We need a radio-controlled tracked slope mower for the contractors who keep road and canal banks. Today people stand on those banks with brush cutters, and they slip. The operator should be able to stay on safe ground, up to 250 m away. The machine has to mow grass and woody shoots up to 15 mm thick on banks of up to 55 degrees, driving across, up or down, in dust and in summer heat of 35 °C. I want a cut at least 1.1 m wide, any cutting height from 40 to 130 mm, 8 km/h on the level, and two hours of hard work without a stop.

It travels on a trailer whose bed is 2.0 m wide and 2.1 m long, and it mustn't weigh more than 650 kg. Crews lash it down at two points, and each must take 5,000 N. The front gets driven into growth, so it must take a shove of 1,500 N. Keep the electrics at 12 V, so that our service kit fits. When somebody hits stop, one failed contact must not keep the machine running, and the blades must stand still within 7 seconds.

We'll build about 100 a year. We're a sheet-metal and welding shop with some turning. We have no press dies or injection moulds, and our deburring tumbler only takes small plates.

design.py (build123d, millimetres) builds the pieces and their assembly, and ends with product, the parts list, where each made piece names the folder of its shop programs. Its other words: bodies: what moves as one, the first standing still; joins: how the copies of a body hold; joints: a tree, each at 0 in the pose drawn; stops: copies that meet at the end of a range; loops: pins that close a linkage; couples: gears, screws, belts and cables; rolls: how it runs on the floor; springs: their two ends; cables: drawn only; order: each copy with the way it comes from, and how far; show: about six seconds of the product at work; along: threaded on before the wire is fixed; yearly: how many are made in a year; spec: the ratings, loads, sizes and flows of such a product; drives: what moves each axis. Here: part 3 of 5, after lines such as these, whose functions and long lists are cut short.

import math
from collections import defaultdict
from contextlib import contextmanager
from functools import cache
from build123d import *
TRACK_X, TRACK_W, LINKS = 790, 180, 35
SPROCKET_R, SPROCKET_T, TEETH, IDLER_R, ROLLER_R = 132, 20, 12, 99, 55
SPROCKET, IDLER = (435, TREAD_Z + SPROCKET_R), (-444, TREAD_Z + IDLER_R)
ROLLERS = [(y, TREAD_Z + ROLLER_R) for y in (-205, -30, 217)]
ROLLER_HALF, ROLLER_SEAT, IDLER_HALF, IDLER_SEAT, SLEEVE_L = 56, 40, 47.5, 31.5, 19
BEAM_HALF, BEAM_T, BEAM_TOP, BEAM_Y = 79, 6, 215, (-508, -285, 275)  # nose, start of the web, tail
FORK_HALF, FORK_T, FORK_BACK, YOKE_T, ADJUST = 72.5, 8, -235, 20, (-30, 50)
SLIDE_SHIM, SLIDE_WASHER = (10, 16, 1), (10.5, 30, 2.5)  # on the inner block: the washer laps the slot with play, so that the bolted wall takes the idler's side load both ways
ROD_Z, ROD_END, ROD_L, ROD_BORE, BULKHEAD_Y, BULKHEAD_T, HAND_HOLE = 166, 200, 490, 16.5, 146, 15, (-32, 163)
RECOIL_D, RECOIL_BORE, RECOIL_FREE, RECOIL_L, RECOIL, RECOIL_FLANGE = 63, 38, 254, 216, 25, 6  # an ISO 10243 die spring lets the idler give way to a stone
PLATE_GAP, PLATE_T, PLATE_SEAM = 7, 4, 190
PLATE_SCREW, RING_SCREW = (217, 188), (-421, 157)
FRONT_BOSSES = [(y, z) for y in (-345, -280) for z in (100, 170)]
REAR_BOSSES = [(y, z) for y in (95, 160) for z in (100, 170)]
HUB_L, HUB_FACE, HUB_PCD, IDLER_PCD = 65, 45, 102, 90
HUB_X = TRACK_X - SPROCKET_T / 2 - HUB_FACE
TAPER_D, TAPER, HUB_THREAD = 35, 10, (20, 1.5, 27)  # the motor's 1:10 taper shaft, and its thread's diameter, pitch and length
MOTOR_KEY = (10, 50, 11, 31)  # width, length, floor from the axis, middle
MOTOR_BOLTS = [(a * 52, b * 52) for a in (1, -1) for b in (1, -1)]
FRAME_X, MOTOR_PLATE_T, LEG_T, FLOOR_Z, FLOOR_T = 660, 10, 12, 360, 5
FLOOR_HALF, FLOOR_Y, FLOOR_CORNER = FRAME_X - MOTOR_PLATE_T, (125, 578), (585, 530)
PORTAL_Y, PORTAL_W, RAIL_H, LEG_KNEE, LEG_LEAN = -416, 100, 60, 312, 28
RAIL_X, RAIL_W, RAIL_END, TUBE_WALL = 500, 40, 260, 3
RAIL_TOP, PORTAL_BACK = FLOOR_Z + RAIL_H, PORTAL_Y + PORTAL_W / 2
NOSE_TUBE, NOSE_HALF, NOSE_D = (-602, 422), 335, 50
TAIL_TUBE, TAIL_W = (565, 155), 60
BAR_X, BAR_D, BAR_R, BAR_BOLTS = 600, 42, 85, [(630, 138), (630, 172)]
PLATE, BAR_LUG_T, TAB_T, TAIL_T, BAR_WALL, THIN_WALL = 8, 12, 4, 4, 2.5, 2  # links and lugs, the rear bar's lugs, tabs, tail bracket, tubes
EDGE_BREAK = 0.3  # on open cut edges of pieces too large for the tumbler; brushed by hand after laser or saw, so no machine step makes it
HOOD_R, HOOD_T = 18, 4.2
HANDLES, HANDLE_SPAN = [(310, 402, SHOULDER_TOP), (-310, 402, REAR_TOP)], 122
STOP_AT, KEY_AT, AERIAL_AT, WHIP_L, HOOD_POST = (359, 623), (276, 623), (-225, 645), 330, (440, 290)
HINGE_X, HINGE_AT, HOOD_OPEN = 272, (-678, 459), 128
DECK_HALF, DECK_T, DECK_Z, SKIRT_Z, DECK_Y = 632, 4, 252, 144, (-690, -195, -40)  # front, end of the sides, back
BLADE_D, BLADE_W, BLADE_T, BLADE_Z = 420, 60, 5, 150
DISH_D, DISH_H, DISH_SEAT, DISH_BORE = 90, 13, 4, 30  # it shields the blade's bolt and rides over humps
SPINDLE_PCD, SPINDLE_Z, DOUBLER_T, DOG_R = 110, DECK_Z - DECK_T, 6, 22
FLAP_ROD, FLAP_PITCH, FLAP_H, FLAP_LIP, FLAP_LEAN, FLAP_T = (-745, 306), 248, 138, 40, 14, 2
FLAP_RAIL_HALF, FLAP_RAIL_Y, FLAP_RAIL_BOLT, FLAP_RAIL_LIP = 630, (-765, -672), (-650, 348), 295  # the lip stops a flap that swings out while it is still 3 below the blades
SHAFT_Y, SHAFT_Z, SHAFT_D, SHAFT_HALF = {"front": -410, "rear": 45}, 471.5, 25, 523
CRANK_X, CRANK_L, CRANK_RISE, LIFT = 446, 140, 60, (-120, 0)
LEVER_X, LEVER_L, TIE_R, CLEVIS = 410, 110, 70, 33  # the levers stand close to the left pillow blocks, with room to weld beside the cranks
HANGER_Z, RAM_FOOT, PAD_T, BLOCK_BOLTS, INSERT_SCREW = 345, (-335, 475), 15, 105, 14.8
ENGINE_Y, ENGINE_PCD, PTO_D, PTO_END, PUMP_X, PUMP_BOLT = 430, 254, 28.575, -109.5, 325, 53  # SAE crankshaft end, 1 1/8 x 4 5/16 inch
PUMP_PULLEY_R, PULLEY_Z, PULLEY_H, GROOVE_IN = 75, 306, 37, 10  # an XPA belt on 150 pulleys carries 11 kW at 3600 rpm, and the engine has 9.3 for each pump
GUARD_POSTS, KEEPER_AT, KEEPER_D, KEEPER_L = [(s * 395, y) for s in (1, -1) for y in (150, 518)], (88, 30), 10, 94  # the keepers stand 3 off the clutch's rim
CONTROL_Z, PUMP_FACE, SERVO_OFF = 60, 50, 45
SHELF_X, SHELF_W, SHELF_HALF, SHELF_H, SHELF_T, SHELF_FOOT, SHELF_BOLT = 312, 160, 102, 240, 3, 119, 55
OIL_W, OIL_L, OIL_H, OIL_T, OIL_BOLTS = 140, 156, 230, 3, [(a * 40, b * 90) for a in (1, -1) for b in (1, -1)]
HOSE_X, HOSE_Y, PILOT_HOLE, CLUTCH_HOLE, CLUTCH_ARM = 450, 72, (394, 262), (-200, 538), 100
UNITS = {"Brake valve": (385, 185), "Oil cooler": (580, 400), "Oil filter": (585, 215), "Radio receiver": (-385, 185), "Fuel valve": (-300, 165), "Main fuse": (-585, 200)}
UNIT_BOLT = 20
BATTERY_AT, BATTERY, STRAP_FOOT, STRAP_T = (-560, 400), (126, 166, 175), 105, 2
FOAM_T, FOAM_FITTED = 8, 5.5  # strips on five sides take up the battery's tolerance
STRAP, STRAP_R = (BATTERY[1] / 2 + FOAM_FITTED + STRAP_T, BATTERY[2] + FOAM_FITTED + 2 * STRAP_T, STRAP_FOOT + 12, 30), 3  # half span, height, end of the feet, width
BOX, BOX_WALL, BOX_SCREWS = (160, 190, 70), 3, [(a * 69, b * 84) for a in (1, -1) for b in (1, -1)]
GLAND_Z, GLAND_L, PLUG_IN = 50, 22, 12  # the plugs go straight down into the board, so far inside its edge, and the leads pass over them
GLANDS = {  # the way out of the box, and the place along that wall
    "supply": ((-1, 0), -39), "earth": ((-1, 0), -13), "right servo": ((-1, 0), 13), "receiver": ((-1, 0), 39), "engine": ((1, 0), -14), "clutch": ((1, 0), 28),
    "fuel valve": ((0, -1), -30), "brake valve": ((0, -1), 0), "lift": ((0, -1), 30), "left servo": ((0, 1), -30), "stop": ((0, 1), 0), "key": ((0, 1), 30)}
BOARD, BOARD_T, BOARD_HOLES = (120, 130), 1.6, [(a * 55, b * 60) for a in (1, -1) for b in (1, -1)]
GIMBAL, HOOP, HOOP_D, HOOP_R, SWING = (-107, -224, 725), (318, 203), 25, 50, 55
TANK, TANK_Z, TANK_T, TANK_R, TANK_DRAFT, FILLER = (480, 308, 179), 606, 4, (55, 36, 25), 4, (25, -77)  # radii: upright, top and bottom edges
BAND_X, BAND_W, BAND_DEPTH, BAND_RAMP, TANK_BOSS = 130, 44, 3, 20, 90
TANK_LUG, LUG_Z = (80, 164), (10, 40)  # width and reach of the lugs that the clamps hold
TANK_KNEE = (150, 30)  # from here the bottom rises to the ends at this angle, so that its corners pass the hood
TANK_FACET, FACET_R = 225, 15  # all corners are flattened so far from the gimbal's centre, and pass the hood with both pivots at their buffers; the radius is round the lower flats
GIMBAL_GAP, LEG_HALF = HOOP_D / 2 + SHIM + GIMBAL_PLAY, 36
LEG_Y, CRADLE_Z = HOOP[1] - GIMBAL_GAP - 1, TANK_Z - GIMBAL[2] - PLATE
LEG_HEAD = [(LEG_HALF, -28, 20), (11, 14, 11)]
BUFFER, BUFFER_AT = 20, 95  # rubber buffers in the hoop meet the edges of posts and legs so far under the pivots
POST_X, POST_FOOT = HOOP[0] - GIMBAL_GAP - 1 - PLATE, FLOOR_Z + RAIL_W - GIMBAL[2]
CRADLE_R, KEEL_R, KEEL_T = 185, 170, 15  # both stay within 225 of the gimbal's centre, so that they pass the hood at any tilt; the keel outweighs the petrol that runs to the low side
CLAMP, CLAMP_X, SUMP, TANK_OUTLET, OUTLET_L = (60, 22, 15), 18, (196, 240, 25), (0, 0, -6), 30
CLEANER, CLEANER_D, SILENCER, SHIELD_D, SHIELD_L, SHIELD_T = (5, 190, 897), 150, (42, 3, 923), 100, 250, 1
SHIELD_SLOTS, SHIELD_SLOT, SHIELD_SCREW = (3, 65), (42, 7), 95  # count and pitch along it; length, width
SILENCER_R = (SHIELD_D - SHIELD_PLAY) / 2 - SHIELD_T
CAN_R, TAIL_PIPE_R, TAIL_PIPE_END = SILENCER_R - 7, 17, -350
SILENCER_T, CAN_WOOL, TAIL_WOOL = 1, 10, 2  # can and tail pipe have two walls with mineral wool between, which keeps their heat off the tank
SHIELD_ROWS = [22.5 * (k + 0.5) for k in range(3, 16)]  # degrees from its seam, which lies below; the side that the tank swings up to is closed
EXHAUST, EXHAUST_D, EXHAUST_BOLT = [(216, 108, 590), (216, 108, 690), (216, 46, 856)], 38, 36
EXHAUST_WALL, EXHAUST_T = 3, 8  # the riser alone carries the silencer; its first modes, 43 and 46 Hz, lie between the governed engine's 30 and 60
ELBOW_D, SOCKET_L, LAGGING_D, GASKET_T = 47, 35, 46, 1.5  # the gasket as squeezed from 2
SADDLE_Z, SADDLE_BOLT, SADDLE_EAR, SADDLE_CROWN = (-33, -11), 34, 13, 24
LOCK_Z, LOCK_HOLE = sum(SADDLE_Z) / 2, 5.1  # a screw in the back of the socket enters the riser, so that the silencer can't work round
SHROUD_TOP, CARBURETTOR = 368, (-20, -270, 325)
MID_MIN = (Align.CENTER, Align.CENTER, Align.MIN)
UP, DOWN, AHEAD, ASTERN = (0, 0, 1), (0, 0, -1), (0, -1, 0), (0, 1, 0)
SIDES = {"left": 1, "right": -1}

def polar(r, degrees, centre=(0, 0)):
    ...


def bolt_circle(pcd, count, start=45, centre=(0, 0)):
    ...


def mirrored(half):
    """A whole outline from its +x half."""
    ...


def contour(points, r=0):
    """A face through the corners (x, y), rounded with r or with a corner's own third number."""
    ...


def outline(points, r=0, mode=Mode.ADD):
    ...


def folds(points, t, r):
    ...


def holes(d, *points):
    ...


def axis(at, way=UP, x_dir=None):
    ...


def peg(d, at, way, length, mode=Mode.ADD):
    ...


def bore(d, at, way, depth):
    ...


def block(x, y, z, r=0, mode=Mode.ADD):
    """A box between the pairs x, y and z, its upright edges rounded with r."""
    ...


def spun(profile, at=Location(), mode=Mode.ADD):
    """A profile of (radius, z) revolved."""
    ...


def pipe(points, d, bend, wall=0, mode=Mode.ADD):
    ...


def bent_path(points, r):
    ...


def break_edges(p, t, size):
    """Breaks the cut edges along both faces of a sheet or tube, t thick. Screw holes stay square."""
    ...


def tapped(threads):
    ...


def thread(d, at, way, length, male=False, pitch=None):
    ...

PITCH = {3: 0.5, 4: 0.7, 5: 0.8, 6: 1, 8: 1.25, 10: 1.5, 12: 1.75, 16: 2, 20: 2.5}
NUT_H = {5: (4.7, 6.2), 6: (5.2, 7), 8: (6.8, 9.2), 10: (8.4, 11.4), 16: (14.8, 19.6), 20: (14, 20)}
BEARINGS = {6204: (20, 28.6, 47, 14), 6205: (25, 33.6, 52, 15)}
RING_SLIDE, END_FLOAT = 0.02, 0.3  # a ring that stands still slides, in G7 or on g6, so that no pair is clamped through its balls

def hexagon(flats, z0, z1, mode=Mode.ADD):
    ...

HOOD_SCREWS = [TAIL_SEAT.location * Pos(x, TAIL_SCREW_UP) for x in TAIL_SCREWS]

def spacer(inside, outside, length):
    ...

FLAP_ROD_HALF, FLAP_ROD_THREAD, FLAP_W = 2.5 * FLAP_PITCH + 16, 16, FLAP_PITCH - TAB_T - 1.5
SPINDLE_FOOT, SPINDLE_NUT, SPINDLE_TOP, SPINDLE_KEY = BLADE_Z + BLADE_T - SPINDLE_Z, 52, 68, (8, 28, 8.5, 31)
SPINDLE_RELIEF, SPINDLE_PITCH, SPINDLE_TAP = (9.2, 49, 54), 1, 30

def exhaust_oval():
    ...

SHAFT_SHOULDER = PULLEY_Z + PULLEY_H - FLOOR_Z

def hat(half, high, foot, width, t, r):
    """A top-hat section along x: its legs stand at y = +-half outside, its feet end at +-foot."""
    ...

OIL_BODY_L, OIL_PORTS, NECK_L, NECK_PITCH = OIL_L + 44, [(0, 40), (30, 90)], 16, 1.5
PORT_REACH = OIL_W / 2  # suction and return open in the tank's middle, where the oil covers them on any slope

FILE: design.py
OIL_NECKS = {"Oil cap": Pos(Z=OIL_H), "Sight glass": axis((-OIL_W / 2, 0, 155), (-1, 0, 0)), "Drain plug": axis((0, OIL_L / 2, 26), ASTERN)}  # the glass is read through the engine's opening


@cache
def make_oil_tank():
    """Bottom, outer side and top; the bottom is wider, for the screws."""
    half, lap = OIL_W / 2, OIL_L / 2 + 4
    with BuildPart() as p:
        with BuildSketch(Plane.XZ):
            folds([(-half - 4, 0), (half, 0), (half, OIL_H), (-half - 4, OIL_H)], OIL_T, 4)
        extrude(amount=lap, both=True)
        block((-55, 55), (-OIL_BODY_L / 2, OIL_BODY_L / 2), (0, OIL_T), 8)
        for at in OIL_BOLTS:
            bore(6.6, at, UP, OIL_T)
        for y, z in OIL_PORTS:
            bore(18.3, (0, y, z), (1, 0, 0), OIL_W)
        bore(30, (0, 0, OIL_H), DOWN, OIL_T)
    return p.part


@cache
def make_oil_tank_wall():
    """Both ends and the inner side."""
    half, long = OIL_W / 2, OIL_L / 2
    with BuildPart() as p:
        with BuildSketch():
            folds([(half, long), (-half, long), (-half, -long), (half, -long)], OIL_T, 4)
        extrude(amount=OIL_H)
        with BuildSketch(Plane.XZ):
            outline([(-half, OIL_T), (half - OIL_T, OIL_T, 4), (half - OIL_T, OIL_H - OIL_T, 4), (-half, OIL_H - OIL_T)])
        extrude(amount=OIL_L, both=True, mode=Mode.INTERSECT)
        for name in ("Sight glass", "Drain plug"):
            bore(30, OIL_NECKS[name].position, -OIL_NECKS[name].z_axis.direction, OIL_T)
    return p.part


@cache
def make_oil_neck():
    return spacer(20, 42, NECK_L)


@cache
def make_oil_cap():
    with BuildPart() as p:
        spun([(0, -12), (10, -12), (10, 0), (22, 0), (22, 18), (18, 22), (0, 22)])
    return p.part


@cache
def make_sight_glass():
    with BuildPart() as p:
        hexagon(26, 0, 8)
        peg(20, (0, 0, 0), DOWN, 12)
        bore(16, (0, 0, 8), DOWN, 2)
    return p.part


@cache
def make_drain_plug():
    with BuildPart() as p:
        spun([(0, -14), (10, -14), (10, 0), (12.5, 0), (12.5, 4), (0, 4)])
        hexagon(10, -4, 4, Mode.SUBTRACT)
    return p.part


@cache
def make_oil_port():
    with BuildPart() as p:
        with BuildSketch(Plane.XZ):
            outline([(6, -PORT_REACH), (9, -PORT_REACH), (9, 0), (12, 0), (12, 5), (9, 5), (9, 19), (8, 22), (6, 22)])
        revolve(axis=Axis.Z)
    return p.part


@cache
def make_brake_valve():
    with BuildPart() as p:
        block((-32, 32), (-25, 25), (0, 50), 2)
        peg(36, (0, 0, 50), UP, 52)
        block((-14, 14), (-42, -16), (62, 92), 2)
        for x in (-18, 0, 18):
            peg(13, (x, 25, 25), ASTERN, 14)
        peg(13, (-32, 0, 25), (-1, 0, 0), 14)  # the brakes drain here when the solenoid drops
        tapped(THREADS["Brake valve"])
    return p.part


@cache
def make_oil_cooler():
    with BuildPart() as p:
        block((-28, 28), (-110, 110), (0, 22), 4)
        block((-28, 28), (-110, 110), (138, 160), 4)
        with Locations((0, 0, 80)):
            with GridLocations(0, 12, 1, 18):
                Box(46, 5, 120)
        for y in (82, -82):
            peg(18, (-28, y, 149), (-1, 0, 0), 14)
        fan = axis((-28, 0, 80), (-1, 0, 0))
        spun([(60, 0), (65, 0), (65, 25), (60, 25)], fan)
        spun([(0, 2), (27, 2), (27, 25), (0, 25)], fan)
        with Locations(fan * Pos(Z=23)):  # the fan's guard
            with PolarLocations(44, 28):
                Box(38, 2.5, 4)
        tapped(THREADS["Oil cooler"])
    return p.part


@cache
def make_oil_filter():
    """It stands on its head, and the can spins off upward."""
    with BuildPart() as p:
        block((-34, 34), (-62, 62), (0, 34), 14)
        spun([(0, 34), (36, 34), (36, 124, 8), (0, 124)])
        for y in (50, -50):
            peg(20, (0, y, 34), UP, 12)
        tapped(THREADS["Oil filter"])
    return p.part


@cache
def make_radio_receiver():
    with BuildPart() as p:
        block((-45, 45), (-35, 35), (0, 120), 8)
        peg(22, (0, 35, 40), ASTERN, 18)
        peg(10, (20, 0, 120), UP, 12)
        tapped(THREADS["Radio receiver"])
    return p.part


@cache
def make_fuel_valve():
    with BuildPart() as p:
        block((-28, 28), (-14, 14), (0, 26), 3)
        peg(30, (0, 0, 26), UP, 45)
        peg(8, (0, -26, 16), ASTERN, 52)
        tapped(THREADS["Fuel valve"])
    return p.part


@cache
def make_main_fuse():
    with BuildPart() as p:
        block((-34, 34), (-18, 18), (0, 30), 5)
        for x in (18, -18):
            peg(6, (x, 0, 30), UP, 10)
        tapped(THREADS["Main fuse"])
    return p.part


@cache
def make_battery():
    w, long, h = BATTERY
    with BuildPart() as p:
        Box(w, long, h, align=MID_MIN)
        fillet(p.edges(), 4)
        for y in (60, -60):
            peg(16, (w / 2 - 20, y, h), UP, 14)
    return p.part


@cache
def make_battery_strap():
    with BuildPart() as p:
        hat(*STRAP, STRAP_T, STRAP_R)
        for b in (1, -1):
            bore(9, (0, b * STRAP_FOOT, 0), UP, 5)
    return p.part


@cache
def make_battery_pad():
    with BuildPart() as p:
        block((-STRAP[3] / 2, STRAP[3] / 2), (-70, 70), (-FOAM_T, 0))
    return p.part


@cache
def make_battery_tray():
    half = BATTERY[0] / 2 + FOAM_FITTED + STRAP_T
    with BuildPart() as p:
        with BuildSketch(Plane.XZ):
            folds(mirrored([(half, 36), (half, 0)])[::-1], STRAP_T, 2)
        extrude(amount=BATTERY[1] / 2 - 10, both=True)
    return p.part


def gland_seat(name):
    (a, b), along = GLANDS[name]
    return axis((a * BOX[0] / 2 if a else along, b * BOX[1] / 2 if b else along, GLAND_Z), (a, b, 0), UP)


@cache
def make_control_box():
    w, long, h = BOX
    with BuildPart() as p:
        block((-w / 2, w / 2), (-long / 2, long / 2), (0, h), 8)
        block((BOX_WALL - w / 2, w / 2 - BOX_WALL), (BOX_WALL - long / 2, long / 2 - BOX_WALL), (BOX_WALL, h), 5, Mode.SUBTRACT)
        for at in BOX_SCREWS:
            peg(17, at, UP, h)
        for at in BOARD_HOLES:
            peg(7, at, UP, 12)
        tapped(THREADS["Control box"])
    return p.part


@cache
def make_control_box_lid():
    w, long, _ = BOX
    with BuildPart() as p:
        block((-w / 2, w / 2), (-long / 2, long / 2), (0, 5), 8)
        for at in BOX_SCREWS:
            bore(4.5, at, UP, 5)
    return p.part


@cache
def make_cable_gland():
    with BuildPart() as p:
        spun([(4, -8), (8, -8), (8, 0), (9, 0), (9, GLAND_L - 4), (6, GLAND_L), (4, GLAND_L)])
        hexagon(19, 0, 4)
        hexagon(19, 8, 15)
        bore(8, (0, 0, 0), UP, GLAND_L)
    return p.part


def plug_at(gland):
    """The place on the board in line with a cable gland."""
    (u, v), along = GLANDS[gland]
    return (u * (BOARD[0] / 2 - PLUG_IN) if u else along, v * (BOARD[1] / 2 - PLUG_IN) if v else along)


@cache
def make_control_board():
    with BuildPart() as p:
        with BuildSketch():
            Rectangle(*BOARD)
            holes(3.2, *BOARD_HOLES)
        extrude(amount=BOARD_T)
    return p.part

# ---------------------------------------------------------------- tank, intake and exhaust

@cache
def tank_body(depth=0):
    """The tank as a solid, so deep under its outside; z = 0 at its bottom."""
    (w, long, h), (upright_r, top_r, bottom_r), ramp = TANK, TANK_R, math.tan(math.radians(BAND_RAMP))
    top, ease = long / 2 - h * math.tan(math.radians(TANK_DRAFT)), depth * math.tan(math.radians(BAND_RAMP / 2))
    with BuildPart() as p:
        with BuildSketch(Plane.XY.offset(depth)):
            RectangleRounded(w - 2 * depth, long - 2 * depth, upright_r - depth)
        extrude(amount=h - 2 * depth, taper=TANK_DRAFT)
        fillet(p.edges().group_by(Axis.Z)[-1], top_r - depth)
        with BuildSketch(Plane.XZ):
            knee = (TANK_KNEE[0] - depth * math.tan(math.radians(TANK_KNEE[1] / 2)), depth)
            outline(mirrored([(*knee, 60 - depth), polar(w / 2, TANK_KNEE[1], knee), (w, 2 * h)]))
        extrude(amount=long, both=True, mode=Mode.INTERSECT)
        floor = [face for face in p.faces() if face.normal_at().Z < -0.5]
        fillet([e for face in floor for e in face.edges() if sum(e in other.edges() for other in floor) == 1], bottom_r - depth)
        for a, b in ((1, 1), (1, -1), (-1, 1), (-1, -1)):
            way = Vector(0, b, 0).rotate(Axis.X, -b * SWING).rotate(Axis.Y, a * SWING)
            split(bisect_by=Plane(way * (TANK_FACET - depth) + (0, 0, GIMBAL[2] - TANK_Z), z_dir=-way))
            fillet(p.faces().filter_by(Plane(way, z_dir=way)).edges(), FACET_R - depth)
        for a, b in ((1, 1), (1, -1), (-1, 1), (-1, -1)):  # the upper flats meet the round corners at blunt angles
            way = Vector(0, b, 0).rotate(Axis.X, b * SWING).rotate(Axis.Y, a * SWING)
            split(bisect_by=Plane(way * (TANK_FACET - depth) + (0, 0, GIMBAL[2] - TANK_Z), z_dir=-way))
        shell = p.part.solid()
        with BuildSketch(Plane.XZ):
            with Locations((0, sum(LUG_Z) / 2)):
                RectangleRounded(TANK_LUG[0] - 2 * depth, LUG_Z[1] - LUG_Z[0] - 2 * depth, 10 - depth)
        extrude(amount=TANK_LUG[1] - depth, both=True)
        fillet([e for e in p.edges() if abs((e @ 0.5).X) < TANK_LUG[0] and abs((e @ 0.5).Y) > TANK_LUG[1] - depth - 0.01], 6 - depth)
        fillet([e for e in p.edges() if max(abs((e @ k).X) for k in (0, 1)) < TANK_LUG[0] and shell.shell().distance_to(e @ 0.5) < 0.001], 3 + depth)
        for s in (1, -1):  # two bands stiffen top and sides, and two beads the bottom
            path = bent_path([(s * BAND_X, *at) for at in mirrored([(long / 2, 0), (top, h)])], top_r)
            groove = mirrored([(BAND_W / 2 + ease, -BAND_DEPTH - depth), (BAND_W / 2 + ease + (BAND_DEPTH + 1) / ramp, 1 - depth)])
            add(Solid.sweep(Plane(path @ 0, x_dir=(-1, 0, 0), z_dir=path % 0).location * Rot(Z=180) * contour(groove), path), mode=Mode.SUBTRACT)
            bore(60 + 2 * depth, (s * (SUMP[0] / 2 + 20), -long, -27), ASTERN, 2 * long)
        spun([(0, h - depth - 1), (TANK_BOSS / 2 - ease + 1 / ramp, h - depth - 1), (TANK_BOSS / 2 - ease - BAND_DEPTH / ramp, h - depth + BAND_DEPTH), (0, h - depth + BAND_DEPTH)])
        with BuildSketch(Plane.XY.offset(depth)):  # the sump locates the tank in the cradle's window
            inset = 0.2 + depth * math.tan(math.pi / 8)
            RectangleRounded(*[side - 2 * inset for side in SUMP[:2]], SUMP[2] - inset)
        extrude(amount=-6, taper=45)
    return p.part.solid()


@cache
def make_fuel_tank():
    outer, inner = tank_body(), tank_body(TANK_T)
    with BuildPart() as p:
        add(outer)
        add(inner, mode=Mode.SUBTRACT)
        bore(50, (*FILLER, TANK[2]), DOWN, 12)
        bore(12, TANK_OUTLET, UP, 2 * TANK_T)
    return p.part


@cache
def make_filler_neck():
    with BuildPart() as p:
        spun([(21, -6), (24.9, -6), (24.9, 0), (34, 0), (34, 3), (30, 3), (30, 36), (24, 36), (24, 6), (21, 3)])
    return p.part


@cache
def make_fuel_cap():
    with BuildPart() as p:
        spun([(30, 0), (35, 0), (35, 50), (38, 52), (38, 68, 3), (0, 68), (0, 32), (30, 32)])
        with Locations((0, 0, 53)):
            with PolarLocations(38, 24):
                Cylinder(1.2, 12, align=MID_MIN)
    return p.part


@cache
def make_fuel_outlet():
    """Its flange is welded to the tank all round."""
    with BuildPart() as p:
        spun([(2.5, -TANK_T), (5.9, -TANK_T), (5.9, 0), (15, 0), (15, 3), (7, 4), (7, 10), (4, 10), (4, OUTLET_L - 8), (4.6, OUTLET_L - 8), (3.6, OUTLET_L), (2.5, OUTLET_L)])
    return p.part


CLAMP_Z = TANK_Z - GIMBAL[2] + LUG_Z[1] + CLAMP[2] / 2


@cache
def make_tank_cradle():
    """The origin is the gimbal's centre."""
    with BuildPart() as p:
        with BuildSketch(Plane.YZ):
            folds(mirrored([(LEG_Y, 30), (LEG_Y, CRADLE_Z)])[::-1], PLATE, 10)
        extrude(amount=LEG_HALF, both=True)
        with BuildSketch(Plane.XZ):
            outline(mirrored([(LEG_HALF, CRADLE_Z - 1), *LEG_HEAD]))
            holes(14, (0, 0))
            holes(8.5, (CLAMP_X, CLAMP_Z), (-CLAMP_X, CLAMP_Z))  # wide enough to set the clamps down on the moulding
        extrude(amount=LEG_Y, both=True, mode=Mode.INTERSECT)
        with BuildSketch(Plane.XY.offset(CRADLE_Z)):
            Circle(CRADLE_R)
            Rectangle(2 * CRADLE_R + PLATE, 2 * (LEG_Y - 24), mode=Mode.INTERSECT)
        extrude(amount=PLATE)
        block((-SUMP[0] / 2, SUMP[0] / 2), (-SUMP[1] / 2, SUMP[1] / 2), (CRADLE_Z, CRADLE_Z + PLATE), SUMP[2], Mode.SUBTRACT)
    return p.part


@cache
def make_keel():
    with BuildPart() as p:
        with BuildSketch():
            Circle(KEEL_R)
            holes(40, TANK_OUTLET[:2])
        extrude(amount=KEEL_T)
    return p.part


@cache
def make_tank_clamp():
    """z = 0 on the face against the cradle's leg."""
    with BuildPart() as p:
        Box(CLAMP[0], CLAMP[2], CLAMP[1], align=MID_MIN)
        for x in (CLAMP_X, -CLAMP_X):
            bore(6, (x, 0, 0), UP, CLAMP[1])
    return p.part


HOOP_QUARTER = [(HOOP[0], 20, 0), (*HOOP, 0), (20, HOOP[1], 0)]


@cache
def make_hoop_quarter():
    with BuildPart() as p:
        pipe(HOOP_QUARTER, HOOP_D, HOOP_R, THIN_WALL)
    return p.part


@cache
def make_hoop_block():
    """z = 0 on the face toward the tank, y up, the pivot on the z axis."""
    with BuildPart() as p:
        block((-20, 20), (-HOOP_D / 2, HOOP_D / 2), (-HOOP_D, 0))
        bore(10, (0, 0, 0), DOWN, HOOP_D)
    return p.part


@cache
def make_buffer_block():
    with BuildPart() as p:
        block((-BUFFER / 2, BUFFER / 2), (-BUFFER / 2, BUFFER / 2), (-BUFFER, 0))
        bore(6, (0, 0, 0), DOWN, BUFFER)
    return p.part


CLEANER_FOOT, BRACKET_AT, BRACKET_HOLES, CHOKE_AT = 92, (55, 258), (-20, 29), (100, 165)
INTAKE = Vector(CARBURETTOR) + (0, ENGINE_Y, FLOOR_Z)
INLET = axis((-100, 78, 92), (-0.2, 0.33, 1))


@cache
def make_air_cleaner():
    """The canister lies along x through the origin."""
    r, along = CLEANER_D / 2, axis((0, 0, 0), (1, 0, 0))
    with BuildPart() as p:
        spun([(0, -135), (24, -135), (24, -112), (44, -112), (48, -100), (r - 4, -96), (r, -88), (r, -38), (r + 3, -38), (r + 3, -12), (r, -12), (r, 58), (r + 5, 60), (r + 5, 74), (r, 76), (r - 3, 104), (r - 16, 108), (r - 18, 105), (0, 105)], along)
        with Locations(along * Pos(Z=105)):  # ribs on the lid
            Cylinder(14, 5)
            with PolarLocations(35, 8):
                Box(46, 3, 4)
        block((-35, -15), (-45, -15), (60, 88), 3)  # the band's clasp and its screw
        peg(9, (-25, -62, 72), (0, 1, 0.4), 64)
        block((BRACKET_AT[0] - CLEANER[0] - 40, BRACKET_AT[0] - CLEANER[0] + 40), (-10, 110), (-CLEANER_FOOT, -CLEANER_FOOT + 5))
        block((BRACKET_AT[0] - CLEANER[0] - 35, BRACKET_AT[0] - CLEANER[0] + 10), (-10, 30), (-CLEANER_FOOT, -50))
        pipe([(-62, 35, 10), (INLET * Pos(Z=-62)).position, INLET.position], 58, 32)
        for x in (25, -25):
            bore(6.6, (BRACKET_AT[0] + x - CLEANER[0], BRACKET_AT[1] + BRACKET_HOLES[1] - CLEANER[1], -CLEANER_FOOT), UP, 5)
    return p.part


@cache
def make_rain_cap():
    with BuildPart() as p:
        spun([(29, -22), (33, -22), (33, 0), (84, 0), (88, 4), (88, 14), (54, 41), (48, 44), (0, 44), (0, 0), (29, 0)])
        with BuildSketch(*[Plane.XZ.rotated((0, 0, 20 * k)) for k in range(18)]):  # ribs on its cone
            outline([(86, 14), (87, 16), (54, 42.5), (52, 40)])
        extrude(amount=1.5, both=True)
    return p.part


HOSE_CORNERS = [*[Vector(CLEANER) - way for way in ((112, 0, 0), (170, 0, 0), (172, 35, 92))], INTAKE + (0, 0, 73), INTAKE]
HOSE_D, HOSE_WALL, HOSE_BEND, HOSE_SPIGOT = 58, 5, 34, 24
HOSE_JOINT = axis(HOSE_CORNERS[1], HOSE_CORNERS[2] - HOSE_CORNERS[1]) * Pos(Z=40)


@cache
def make_intake_elbow():
    with BuildPart() as p:
        pipe([*HOSE_CORNERS[:2], HOSE_JOINT.position], HOSE_D, HOSE_BEND, HOSE_WALL)
        r = HOSE_D / 2 - HOSE_WALL
        spun([(r - 3, -2), (r + 1, -2), (r + 1, 0), (r, 0), (r, HOSE_SPIGOT), (r - 3, HOSE_SPIGOT)], HOSE_JOINT)
    return p.part


@cache
def make_intake_hose():
    with BuildPart() as p:
        pipe([HOSE_JOINT.position, *HOSE_CORNERS[2:]], HOSE_D, HOSE_BEND, HOSE_WALL)
    return p.part


@cache
def make_cleaner_bracket():
    high = CLEANER[2] - CLEANER_FOOT - FLOOR_Z - SHROUD_TOP
    with BuildPart() as p:
        with BuildSketch(Plane.YZ):
            folds([(-36, 0), (3, 0), (3, high - 3), (44, high - 3)], SHELF_T, 3)
        extrude(amount=40, both=True)
        for x in (25, -25):
            bore(6.6, (x, BRACKET_HOLES[0], 0), UP, 3)
            bore(6.6, (x, BRACKET_HOLES[1], high), DOWN, 3)
    return p.part


SADDLE_SEATS = [axis((s * SADDLE_BOLT, -SADDLE_EAR, LOCK_Z), AHEAD) for s in (1, -1)]
EXHAUST_TOP = axis(EXHAUST[2], Vector(EXHAUST[2]) - Vector(EXHAUST[1]), (1, 0, 0))
LOCK_SEAT = EXHAUST_TOP * axis((0, SADDLE_CROWN, LOCK_Z), ASTERN)


@cache
def make_exhaust_pipe():
    with BuildPart() as p:
        pipe(EXHAUST, EXHAUST_D, 2 * EXHAUST_D, EXHAUST_WALL)
        bore(LOCK_HOLE, LOCK_SEAT.position, -LOCK_SEAT.z_axis.direction, SADDLE_CROWN)
    return p.part


@cache
def make_exhaust_lagging():
    """It covers the riser from flange to socket, and keeps its heat off the hoods."""
    with BuildPart() as p:
        pipe([Vector(EXHAUST[0]) + (0, 0, EXHAUST_T + 3), EXHAUST[1], (EXHAUST_TOP * Pos(Z=-SOCKET_L)).position], LAGGING_D, 2 * EXHAUST_D, (LAGGING_D - EXHAUST_D) / 2)
    return p.part


def oval_plate(opening, t):
    with BuildPart() as p:
        with BuildSketch():
            add(exhaust_oval())
            holes(opening, (0, 0))
            holes(9, (EXHAUST_BOLT, 0), (-EXHAUST_BOLT, 0))
        extrude(amount=t)
    return p.part


@cache
def make_exhaust_flange():
    return oval_plate(EXHAUST_D + 0.3, EXHAUST_T)


@cache
def make_exhaust_gasket():
    return oval_plate(EXHAUST_D - 2 * EXHAUST_WALL, GASKET_T)


@cache
def make_silencer_packing():
    """The wool between the silencer's walls: round the can, over its outlet end and along the tail pipe."""
    half, can, tail, end = SHIELD_L / 2 - SILENCER_T, CAN_R - SILENCER_T, TAIL_PIPE_R - SILENCER_T, TAIL_PIPE_END + SILENCER_T
    with BuildPart() as p:
        spun([(tail - TAIL_WOOL, end), (tail, end), (tail, -half), (can, -half), (can, half), (can - CAN_WOOL, half), (can - CAN_WOOL, CAN_WOOL - half), (tail - TAIL_WOOL, CAN_WOOL - half)],
             axis((0, 0, 0), (1, 0, 0)))
    return p.part


@cache
def make_silencer():
    """It lies along x through the origin; the elbow's socket goes over the exhaust pipe."""
    half, r, socket = SHIELD_L / 2, SILENCER_R, Pos(-Vector(SILENCER)) * EXHAUST_TOP
    corner = socket.position + socket.z_axis.direction * (-socket.position.Z / socket.z_axis.direction.Z)
    packing, mouth = make_silencer_packing(), TAIL_PIPE_R - TAIL_WOOL - 2 * SILENCER_T
    with BuildPart() as p:
        spun([(mouth, TAIL_PIPE_END), (TAIL_PIPE_R, TAIL_PIPE_END), (TAIL_PIPE_R, -half - 12), (r - 8, -half), (r, -half), (r, 8 - SHIELD_SCREW), (CAN_R, 8 - SHIELD_SCREW), (CAN_R, SHIELD_SCREW - 8),
              (r, SHIELD_SCREW - 8), (r, half), (r - 8, half), (0, half + 4), (0, -half), (mouth, -half)], axis((0, 0, 0), (1, 0, 0)))
        pipe([(half - 20, corner.Y * 0.4, 0), corner, (socket * Pos(Z=-SOCKET_L)).position], ELBOW_D, 32)
        add(packing, mode=Mode.SUBTRACT)
        add(socket * saddle())
        add(socket * Solid.make_box(90, 40, 26, Plane((-45, 1 - 40, SADDLE_Z[1] + 1 - 26))), mode=Mode.SUBTRACT)  # the clamp's loose half bears on the pipe here
        add(socket * Solid.make_cylinder(EXHAUST_D / 2, SOCKET_L + 1, Plane((0, 0, -SOCKET_L - 1))), mode=Mode.SUBTRACT)
        tapped(THREADS["Silencer"])
    return p.part


@cache
def saddle():
    """One half of the exhaust clamp, on the +y side of a slit."""
    with BuildPart() as p:
        with BuildSketch(Plane.XY.offset(SADDLE_Z[0])):
            outline(mirrored([(SADDLE_BOLT + 9, 1), (SADDLE_BOLT + 9, SADDLE_EAR, 2), (SADDLE_BOLT - 11, SADDLE_EAR), (SADDLE_BOLT - 11, SADDLE_CROWN, 10)]))
            holes(EXHAUST_D, (0, 0))
        extrude(amount=SADDLE_Z[1] - SADDLE_Z[0])
    return p.part


@cache
def make_exhaust_clamp():
    half = saddle()
    with BuildPart() as p:
        add(half.rotate(Axis.Z, 180))
        for seat in SADDLE_SEATS:
            bore(9, seat.position, ASTERN, SADDLE_EAR)
    return p.part


@cache
def make_heat_shield():
    """It lies along z, with its seam on +x."""
    along, pitch = SHIELD_SLOTS
    with BuildPart() as p:
        with BuildSketch():
            Circle(SHIELD_D / 2)
            Circle(SHIELD_D / 2 - SHIELD_T, mode=Mode.SUBTRACT)
        extrude(amount=SHIELD_L / 2, both=True)
        with BuildSketch(*[Plane((0, 0, 0), x_dir=UP, z_dir=polar(1, -row)).offset(SHIELD_D / 2 - 5) for row in SHIELD_ROWS]):
            with GridLocations(pitch, 0, along, 1):
                SlotOverall(*SHIELD_SLOT)
        extrude(amount=8, mode=Mode.SUBTRACT)
        for z in (SHIELD_SCREW, -SHIELD_SCREW):
            bore(5.5, (0, 0, z), (-1, 0, 0), SHIELD_D)
        break_edges(p, SHIELD_T, EDGE_BREAK)
    return p.part


THREADS = {
    "Handle": [thread(8, (0, k * HANDLE_SPAN / 2, 0), UP, 16) for k in (1, -1)],
    "Stop button": [thread(22, (0, 0, 0), DOWN, 20, True, 1.5)],
    "Stop contacts": [thread(22, (0, 0, 0), DOWN, 17, pitch=1.5)],
    "Aerial": [thread(10, (0, 0, 0), DOWN, 18, True)],
    "Hood buffer": [thread(8, (0, 0, 0), DOWN, 16, True)],
    "Gimbal buffer": [thread(6, (0, 0, 0), DOWN, 16, True)],
    "Choke knob": [thread(8, (0, 0, 0), DOWN, 12, True)],
    "Wheel motor": [thread(12, (*at, 0), DOWN, 18) for at in MOTOR_BOLTS],
    "Wheel motor shaft": [thread(HUB_THREAD[0], (0, 0, HUB_L - 2), UP, HUB_THREAD[2], True, HUB_THREAD[1])],
    "Hub nut": [thread(HUB_THREAD[0], (0, 0, 0), UP, NUT_H[20][1], pitch=HUB_THREAD[1])],
    "Engine": [*[thread(10, (*at, 0), UP, 22) for at in bolt_circle(ENGINE_PCD, 4)], *[thread(8, Vector(EXHAUST[0]) - (k * EXHAUST_BOLT, ENGINE_Y, FLOOR_Z + GASKET_T), DOWN, 16) for k in (1, -1)]],
    "Engine shroud": [*[thread(6, (BRACKET_AT[0] + x, BRACKET_AT[1] + BRACKET_HOLES[0] - ENGINE_Y, SHROUD_TOP), DOWN, 18) for x in (25, -25)], thread(8, (*CHOKE_AT, SHROUD_TOP), DOWN, 16)],
    "Crankshaft": [thread(12, (0, 0, PTO_END), UP, 35)],
    "Pump": [*[thread(10, (0, k * PUMP_BOLT, 0), UP, 16) for k in (1, -1)], *[thread(6, (PUMP_FACE, k * 45, CONTROL_Z), (-1, 0, 0), 14) for k in (1, -1)]],
    "Pump shaft": [thread(6, (0, 0, SHAFT_SHOULDER - PULLEY_H + 1), UP, 16)],
    "Tensioner base": [thread(10, (0, 0, 0), DOWN, 25)],
    "Control box": [*[thread(4, (*at, BOX[2]), DOWN, 12) for at in BOX_SCREWS], *[thread(6, (*at, 0), UP, 14) for at in BOX_SCREWS], *[thread(3, (*at, 12), DOWN, 8) for at in BOARD_HOLES],
                    *[thread(16, at.position, -at.z_axis.direction, BOX_WALL, pitch=1.5) for at in map(gland_seat, GLANDS)]],
    "Cable gland": [thread(16, (0, 0, 0), DOWN, 8, True, 1.5)],
    "Gland nut": [thread(16, (0, 0, 0), UP, 2.8, pitch=1.5)],
    "Pillow block insert": [thread(6, (0, 17, INSERT_SCREW), AHEAD, 5.5)],
    "Grub screw": [thread(6, (0, 0, 0), DOWN, 5, True)],
    "Silencer": [*[thread(8, (Pos(-Vector(SILENCER)) * EXHAUST_TOP * seat * Pos(Z=-SADDLE_EAR - 1)).position, EXHAUST_TOP.y_axis.direction, SADDLE_EAR - 1) for seat in SADDLE_SEATS],
                 thread(5, LOCK_SEAT.position - SILENCER, -LOCK_SEAT.z_axis.direction, SADDLE_CROWN - EXHAUST_D / 2 + 0.5),
                 *[thread(5, (x, 0, SILENCER_R), DOWN, 10) for x in (SHIELD_SCREW, -SHIELD_SCREW)]],
    **{name: [thread(20, (0, 0, 0), DOWN, length, True, NECK_PITCH)] for name, length in zip(OIL_NECKS, (12, 12, 14))},
    "Filler neck": [thread(60, (0, 0, 4), UP, 32, True, 4)],
    "Fuel cap": [thread(60, (0, 0, 0), UP, 32, pitch=4)],
    "Weld nut M8": [thread(8, (0, 0, 0), UP, 6.5)],
    "Spindle nut": [thread(20, (0, 0, 0), UP, 9.6, pitch=SPINDLE_PITCH)],
    **{name: [thread(6, (k * UNIT_BOLT, 0, 0), UP, 14) for k in (1, -1)] for name in UNITS},
}


# ---------------------------------------------------------------- where each copy stands, in the order of assembly

PLACES, BODIES, JOINS, STEPS = defaultdict(list), defaultdict(list, frame=[]), [], [[]]
JOINTS, LOOPS, COUPLES, STOPS, SPRINGS, DRIVES, WHEELS = [], [], [], [], [], [], []
ACROSS, FROM_INSIDE = (1, 0, 0), [[0, 0, -100], [0, -700, 0]]


def place(name, at, body="frame", **joins):
    """Sets a copy in its place and gives its name; joins are weld=[copies], press=[copies] and so on."""
    PLACES[name].append(at)
    copy = f"{name}-{len(PLACES[name])}"
    BODIES[body].append(copy)
    JOINS.extend([copy, other, kind] for kind, others in joins.items() for other in others)
    return copy


def fit(copies, way=UP, travel=400, **how):
    STEPS[-1].append({"put": list(copies), **(how or {"from": list(Vector(way).normalized()), "travel": travel})})
    return copies


def put(name, at, body="frame", way=None, travel=120, **joins):
    return fit([place(name, at, body, **joins)], way or at.z_axis.direction, travel)[0]


def fasten(name, seats, body="frame", travel=None):
    """Screws, nuts or washers that go on along their own axes. Screws in tapped holes are set with thread locker"""
    return [put(name, at, body, travel=travel or 8 + int(name.partition("x")[2] or 15)) for at in seats]


def bolt_through(screw, seats, grip, body="frame", moves=()):
    """Screws through so much material, with lock nuts behind it; moves lead a nut out of a narrow place."""
    fasten(screw, seats, body)
    for at in (under(seat * Pos(Z=-grip)) for seat in seats):
        fit([place(f"Lock nut {screw.split()[-1].partition('x')[0]}", at, body)], path=[list(at.z_axis.direction * (12 if moves else 50)), *map(list, moves)])


def pivot(seat, body, plate=PLATE):
    """A shoulder screw in a tapped plate, jammed by a nut behind it."""
    put("Pivot screw", seat, body, travel=40)
    fasten("Thin nut M10", [under(seat * Pos(Z=-plate))], body, 12)


def rivet(seats, body):
    for at in seats:
        sleeve = place("Blind rivet", at, body)
        fit([sleeve, place("Rivet mandrel", at, body, crimp=[sleeve])], at.z_axis.direction, 25)


@contextmanager
def group(name, way=UP, travel=400, **how):
    STEPS.append([])
    yield
    steps = STEPS.pop()
    STEPS[-1].append({"group": name, "steps": steps})
    fit([f"@{name}"], way, travel, **how)


def flank(s, x, t):
    """For a plate that is drawn in (y, z) and stands from x to x + t on side s."""
    return axis((x if s > 0 else -x - t, 0, 0), ACROSS, ASTERN)


def upright(y):
    """For a plate that is drawn in (x, z), with its back at y."""
    return axis((0, y, 0), AHEAD, ACROSS)


def outward(s, x, point):
    """On side s at x and (y, z), its axis pointing outward and its y up."""
    return axis((s * x, *point), (s, 0, 0), (0, s, 0))


def inward(s, x, point):
    return axis((s * x, *point), (-s, 0, 0), (0, -s, 0))


def under(at):
    return at * Rot(X=180)


def key_in(shaft, key):
    return shaft * axis((key[2], 0, key[3]), ACROSS, UP)


def hinge(name, on, at, way=ACROSS, moves=None, **more):
    JOINTS.append({"name": name, "type": "hinge", "on": on, "moves": moves or name, "at": list(at), "axis": list(way), **more})


def bearing(size, at, shaft, housing, inner_body, outer_body):
    """shaft and housing: the copies that its rings are pressed on or into."""
    fit([place(f"Bearing {size} inner", at, inner_body, press=shaft), place(f"Bearing {size} outer", at, outer_body, press=housing)], at.z_axis.direction, 120)


def wheel_on_axle(at, hub, axle_name, seat, body, carrier):
    put(axle_name, at, carrier, travel=200)
    for end in (at, under(at)):
        bearing(6204, end * Pos(Z=seat), [], [hub], carrier, body)
        put("Axle sleeve", end * Pos(Z=seat + BEARINGS[6204][3] + END_FLOAT), carrier)


def bushed(name, at, body, seats, way, travel=120):
    """A link with a bush at each of its pivots."""
    with group(f"{name.lower()} {len(PLACES[name]) + 1}", way, travel):
        part = put(name, at, body)
        for seat in seats:
            put("Pivot bush", seat, body, -seat.z_axis.direction, 30, press=[part])
    return part


def between(s, x, a, b):
    return flank(s, x, PLATE) * Pos(a) * Rot(Z=math.degrees(math.atan2(b[1] - a[1], b[0] - a[0])))


def weld_frame():
    floor = put("Engine plate", Pos(Z=FLOOR_Z))
    plates = {s: put("Motor plate", flank(s, FLOOR_HALF, MOTOR_PLATE_T), way=(s, 0, 0), weld=[floor]) for s in (1, -1)}
    tail = put("Tail beam", outward(1, -FLOOR_HALF, TAIL_TUBE), way=ASTERN, weld=plates.values())
    rails = {s: put("Rail", axis((s * RAIL_X, PORTAL_BACK, FLOOR_Z + RAIL_H / 2), ASTERN, ACROSS), way=UP, weld=[floor]) for s in (1, -1)}
    beam = put("Tank beam", outward(1, RAIL_W / 2 - RAIL_X, (GIMBAL[1], FLOOR_Z + RAIL_W / 2)), way=UP, weld=rails.values())
    portal = put("Portal beam", Pos(0, PORTAL_Y, FLOOR_Z + RAIL_H / 2), way=AHEAD, weld=rails.values())
    arms = []
    for side, s in SIDES.items():
        put(f"{side.title()} portal leg", Pos(), way=(s, 0, 0), weld=[portal])
        arms.append(put("Nose arm", flank(s, NOSE_HALF, PLATE), way=AHEAD, weld=[portal]))
        put("Bar lug", flank(s, BAR_X - BAR_D / 2 - PLATE - BAR_LUG_T, BAR_LUG_T), way=ASTERN, weld=[tail])
        put("Bearing pad", Pos(s * RAIL_X, SHAFT_Y["front"], RAIL_TOP), weld=[portal])
        put("Bearing pad", Pos(s * RAIL_X, SHAFT_Y["rear"], RAIL_TOP), weld=[rails[s]])
        put("Hood post", Pos(s * HOOD_POST[0], HOOD_POST[1], FLOOR_Z), weld=[floor])
    nose = put("Nose tube", outward(1, -NOSE_HALF, NOSE_TUBE), way=AHEAD, weld=arms)
    for s in (1, -1):
        put("Hinge pad", Pos(s * HINGE_X, 0, NOSE_TUBE[1] + NOSE_D / 2), weld=[nose])
    for x in (LEVER_X, LEVER_X - CLEVIS - PLATE):
        put("Ram lug", flank(1, x, PLATE), way=ASTERN, travel=60, weld=[portal])
    with group("tail bracket", (0, 1, 1), 120):
        bracket = put("Tail bracket", Pos(), weld=[tail])
        for at in HOOD_SCREWS:
            put("Weld nut M8", under(at * Pos(Z=-HOOD_T - TAIL_T)), travel=12, weld=[bracket])
    put("Clutch stop", upright(ENGINE_Y - CLUTCH_ARM) * Pos(0, FLOOR_Z - FLOOR_T), way=DOWN, weld=[floor])
    for at in GUARD_POSTS:
        put("Guard post", under(Pos(*at, FLOOR_Z - FLOOR_T)), weld=[floor])
    put("Battery tray", Pos(*BATTERY_AT, FLOOR_Z), weld=[floor])
    posts = [put("Gimbal post", Pos(GIMBAL) * flank(s, POST_X, PLATE), way=UP, weld=[beam]) for s in (1, -1)]
    for turn, upright_post in zip((0, 180), posts):
        put("Post rib", Pos(GIMBAL) * Rot(Z=turn) * upright(PLATE / 2), way=UP, weld=[beam, upright_post])
    return posts

def fit_running_gear(side, s):
    x, out, sprocket, fork, idler, rod = s * TRACK_X, (s, 0, 0), f"{side} sprocket", f"{side} fork", f"{side} idler", f"{side} tensioner"
    hub_at = outward(s, HUB_X, SPROCKET)
    motor = fit([place("Wheel motor", outward(s, FLOOR_HALF, SPROCKET)), place("Wheel motor shaft", hub_at, sprocket)], (-s, 0, 0), 200)
    fasten("Bolt M12x25", [outward(s, FRAME_X, SPROCKET) * Pos(at) for at in MOTOR_BOLTS])
    put("Key 10x8x50", key_in(hub_at, MOTOR_KEY), sprocket, travel=30)
    put("Sprocket hub", hub_at, sprocket)
    fasten("Washer M20", [hub_at * Pos(Z=HUB_L)], sprocket, 40)
    fasten("Hub nut", [hub_at * Pos(Z=HUB_L + 3)], sprocket, 40)
    wheel = put("Sprocket", hub_at * Pos(Z=HUB_FACE), sprocket)
    fasten("Bolt M10x35", [hub_at * Pos(*at, HUB_FACE + SPROCKET_T) for at in bolt_circle(HUB_PCD, 6, 0)], sprocket)
    rollers, recoil, seat = [], f"{side} recoil", axis((x, BULKHEAD_Y - RECOIL_L, ROD_Z), ASTERN)
    with group(f"{side} track frame", out):
        beam = put("Track beam", Pos(x, 0, 0))
        bulkhead = put("Bulkhead", Pos(x, 0, 0) * upright(BULKHEAD_Y + BULKHEAD_T), way=DOWN, travel=200, weld=[beam])
        for at in FRONT_BOSSES + REAR_BOSSES:
            put("Beam boss", inward(s, TRACK_X - BEAM_HALF, at), weld=[beam])
        for at in (PLATE_SCREW, RING_SCREW):
            put("Plate boss", outward(s, TRACK_X + BEAM_HALF, at), weld=[beam])
        with group(rod, ASTERN, ROD_L + 120):
            screw = put("Tension rod", axis((x, ROD_END, ROD_Z), ASTERN), rod)
            keeper, _ = fasten("Nut M16", [axis((x, BULKHEAD_Y + BULKHEAD_T + k * NUT_H[16][0], ROD_Z), ASTERN) for k in (0, 1)], rod, 45)  # jammed, so that they turn with the rod
        spring = put("Recoil spring", seat, recoil, AHEAD, 660)
        guide = put("Recoil guide", seat, recoil, AHEAD, 660)
        for k in (0, 1):  # the first loads the spring, the second jams it; a spanner on them turns the rod, and the spring's friction keeps it set
            put("Nut M16", under(seat * Pos(Z=-RECOIL_FLANGE - k * NUT_H[16][0])), rod, travel=300)
        with group(fork, AHEAD):
            nut = put("Fork yoke", Pos(x, 0, ROD_Z) * upright(FORK_BACK), fork)
            for k in (1, -1):
                put("Fork cheek", Pos(x, 0, 0) * flank(k, FORK_HALF - FORK_T, FORK_T), fork, (k, 0, 0), weld=[nut])
        with group(idler, AHEAD):
            at = outward(s, TRACK_X, IDLER)
            hub = put("Idler hub", at, idler)
            disc = put("Idler wheel", at * Pos(Z=-SPROCKET_T / 2), idler)
            fasten("Bolt M10x30", [at * Pos(*p, SPROCKET_T / 2) for p in bolt_circle(IDLER_PCD, 4)], idler)
            wheel_on_axle(at, hub, "Idler axle", IDLER_SEAT, idler, fork)
        cheeks = [outward(s, TRACK_X + FORK_HALF, IDLER), inward(s, TRACK_X - FORK_HALF, IDLER)]
        slides = [put("Slide block", at, fork, travel=30) for at in cheeks]
        outer, inner = (at * Pos(Z=BEAM_T) for at in cheeks)
        fasten("Slide shim", [inner], fork)
        fasten("Large washer M10", [inner * Pos(Z=SLIDE_SHIM[2])], fork)
        fasten("Button screw M10x35", [outer, inner * Pos(Z=SLIDE_SHIM[2] + SLIDE_WASHER[2])], fork)
        for k, point in enumerate(ROLLERS, 1):
            roller, at = f"{side} roller {k}", outward(s, TRACK_X, point)
            with group(roller, DOWN, 200):
                rollers.append(put("Roller", at, roller))
                wheel_on_axle(at, rollers[-1], "Roller axle", ROLLER_SEAT, roller, "frame")
            fasten("Button screw M10x25", [inward(s, TRACK_X - BEAM_HALF, point)])
            hinge(roller, "frame", (x, *point))
        fasten("Button screw M10x25", [outward(s, TRACK_X + BEAM_HALF, ROLLERS[0])])
    fasten("Bolt M12x30", [*[inward(s, FRAME_X - LEG_T, at) for at in FRONT_BOSSES], *[inward(s, FLOOR_HALF, at) for at in REAR_BOSSES]])
    track = fit([place("Track", Pos(x, 0, 0))], in_place="wound")[0]  # an endless track, levered on with the fork drawn back
    face = TRACK_X + BEAM_HALF + PLATE_GAP
    for at in ROLLERS[1:]:
        put("Plate spacer", outward(s, face - PLATE_GAP, at))
    put("Side plate", flank(s, face, PLATE_T), way=out)
    put("Sprocket cover", flank(s, face, PLATE_T), way=out)
    put("Lashing ring", outward(s, face + PLATE_T, RING_SCREW))
    fasten("Button screw M10x35", [outward(s, face + PLATE_T, at) for at in ROLLERS[1:]])
    fasten("Button screw M10x16", [outward(s, face + PLATE_T, PLATE_SCREW)])
    fasten("Button screw M10x25", [outward(s, face + PLATE_T + 8, RING_SCREW)])

    hinge(sprocket, "frame", (x, *SPROCKET))
    JOINTS.append({"name": recoil, "type": "slide", "on": "frame", "moves": recoil, "at": list(seat.position), "axis": list(ASTERN), "range": [0, RECOIL]})
    STOPS.extend({"joint": recoil, "at": mm, "between": [part, bulkhead]} for mm, part in ((0, keeper), (RECOIL, guide)))
    SPRINGS.append({"copy": spring, "from": [recoil, list(seat.position)], "to": ["frame", [x, BULKHEAD_Y, ROD_Z]]})
    JOINTS.append({"name": fork, "type": "slide", "on": recoil, "moves": fork, "at": [x, *IDLER], "axis": list(ASTERN), "range": list(ADJUST)})
    hinge(idler, fork, (x, *IDLER))
    hinge(rod, recoil, (x, 0, ROD_Z), ASTERN, range=[-360 * mm / PITCH[16] for mm in ADJUST[::-1]])
    COUPLES.append({"follows": fork, "drive": rod, "ratio": -PITCH[16] / 360, "between": [nut, screw]})
    STOPS.extend({"joint": fork, "at": mm, "between": [slides[0], beam]} for mm in ADJUST)
    for joint, part in ((idler, disc), *[(f"{side} roller {k}", r) for k, r in enumerate(rollers, 1)]):
        COUPLES.append({"follows": joint, "drive": sprocket, "between": [part, wheel], "belt": track})
    # 250 cm3 at 140 bar gives 480 N m, which the engine's power holds up to 125 rpm; at full swash 16 cm3 turn it at 190 rpm, 9.8 km/h, with up to 320 N m
    DRIVES.append({"joint": sprocket, "by": motor, "rated": 480, "peak": 600, "speed": 1140, "brake": True})
    WHEELS.append([sprocket, wheel])


def build_spindle(side, centre):
    body, at = f"{side} blade", Pos(*centre, SPINDLE_Z) * Rot(Z=90 * (side == "middle"))
    with group(f"{side} spindle", DOWN, 250):
        housing = put("Spindle housing", at, "deck")
        shaft = f"Spindle-{len(PLACES['Spindle']) + 1}"
        bearing(6205, under(at * Pos(Z=-64)), [shaft], [housing], body, "deck")
        put("Spindle", at, body, DOWN, 200)
        put("Spindle spacer", at * Pos(Z=-64), body, travel=150)
        bearing(6205, at * Pos(Z=-6), [shaft], [housing], body, "deck")
        for x in (DOG_R, -DOG_R):
            put("Dowel 8x14", under(at * Pos(x, 0, SPINDLE_FOOT + 9.5)), body, travel=30, press=[shaft])
    fasten("Bolt M10x25", [at * Pos(*p, DECK_T + DOUBLER_T) for p in bolt_circle(SPINDLE_PCD, 4)], "deck")
    put("Key 8x7x28", key_in(at, SPINDLE_KEY), body, travel=20)
    pulley = put("Deck pulley", at, body)
    fasten("Washer M20", [at * Pos(Z=SPINDLE_NUT)], body)
    fasten("Spindle nut", [at * Pos(Z=SPINDLE_NUT + 3)], body)
    put("Blade", at * Pos(Z=SPINDLE_FOOT - BLADE_T), body, DOWN)
    put("Blade dish", under(at * Pos(Z=SPINDLE_FOOT - BLADE_T)), body)
    fasten("Bolt M12x30", [under(at * Pos(Z=SPINDLE_FOOT - BLADE_T - DISH_SEAT))], body)
    hinge(body, "deck", at.position, UP)
    return pulley


def flap_meets(y, z, face):
    dy, dz = y - FLAP_ROD[0], z - FLAP_ROD[1]
    turn = math.degrees(math.atan2(dz, dy) + math.acos(-face / math.hypot(dy, dz)))
    return round((turn + 180) % 360 - 180 + FLAP_LEAN, 1)


def build_flaps(shell):
    with group("flap rail", (0, -1, 1), 200):
        rail = put("Flap rail", Pos(), "deck")
        for s in (1, -1):
            put("Rail arm", flank(s, CRANK_X + PLATE, PLATE), "deck", UP, weld=[rail])
            for name, k in (("Rod tab", 0.5), ("Rod tab", 1.5), ("End plate", 2.5)):
                put(name, flank(s, k * FLAP_PITCH - TAB_T / 2, TAB_T), "deck", DOWN, weld=[rail])
        swing = [flap_meets(FLAP_RAIL_Y[0] + TAB_T, FLAP_RAIL_LIP, 8 + FLAP_T), flap_meets(DECK_Y[0], DECK_Z - DECK_T, 8)]
        for k in range(1, 6):
            name, at = f"flap {k}", Pos((k - 3) * FLAP_PITCH, *FLAP_ROD) * Rot(X=-FLAP_LEAN)
            with group(name, DOWN, 100):
                flap = put("Flap", at, name)
                put("Flap sleeve", at * axis((-FLAP_W / 2, 0, 0), ACROSS), name, ASTERN, weld=[flap])
            hinge(name, "deck", at.position, range=swing, holds_by="load")
            STOPS.extend({"joint": name, "at": a, "between": [flap, other]} for a, other in zip(swing, (rail, shell)))
        put("Flap rod", outward(1, -FLAP_ROD_HALF, FLAP_ROD), "deck", travel=1300)
        fasten("Lock nut M10", [outward(s, 2.5 * FLAP_PITCH + TAB_T / 2, FLAP_ROD) for s in (1, -1)], "deck")
    bolt_through("Bolt M10x30", [outward(s, CRANK_X + 2 * PLATE, FLAP_RAIL_BOLT) for s in (1, -1)], 2 * PLATE, "deck")
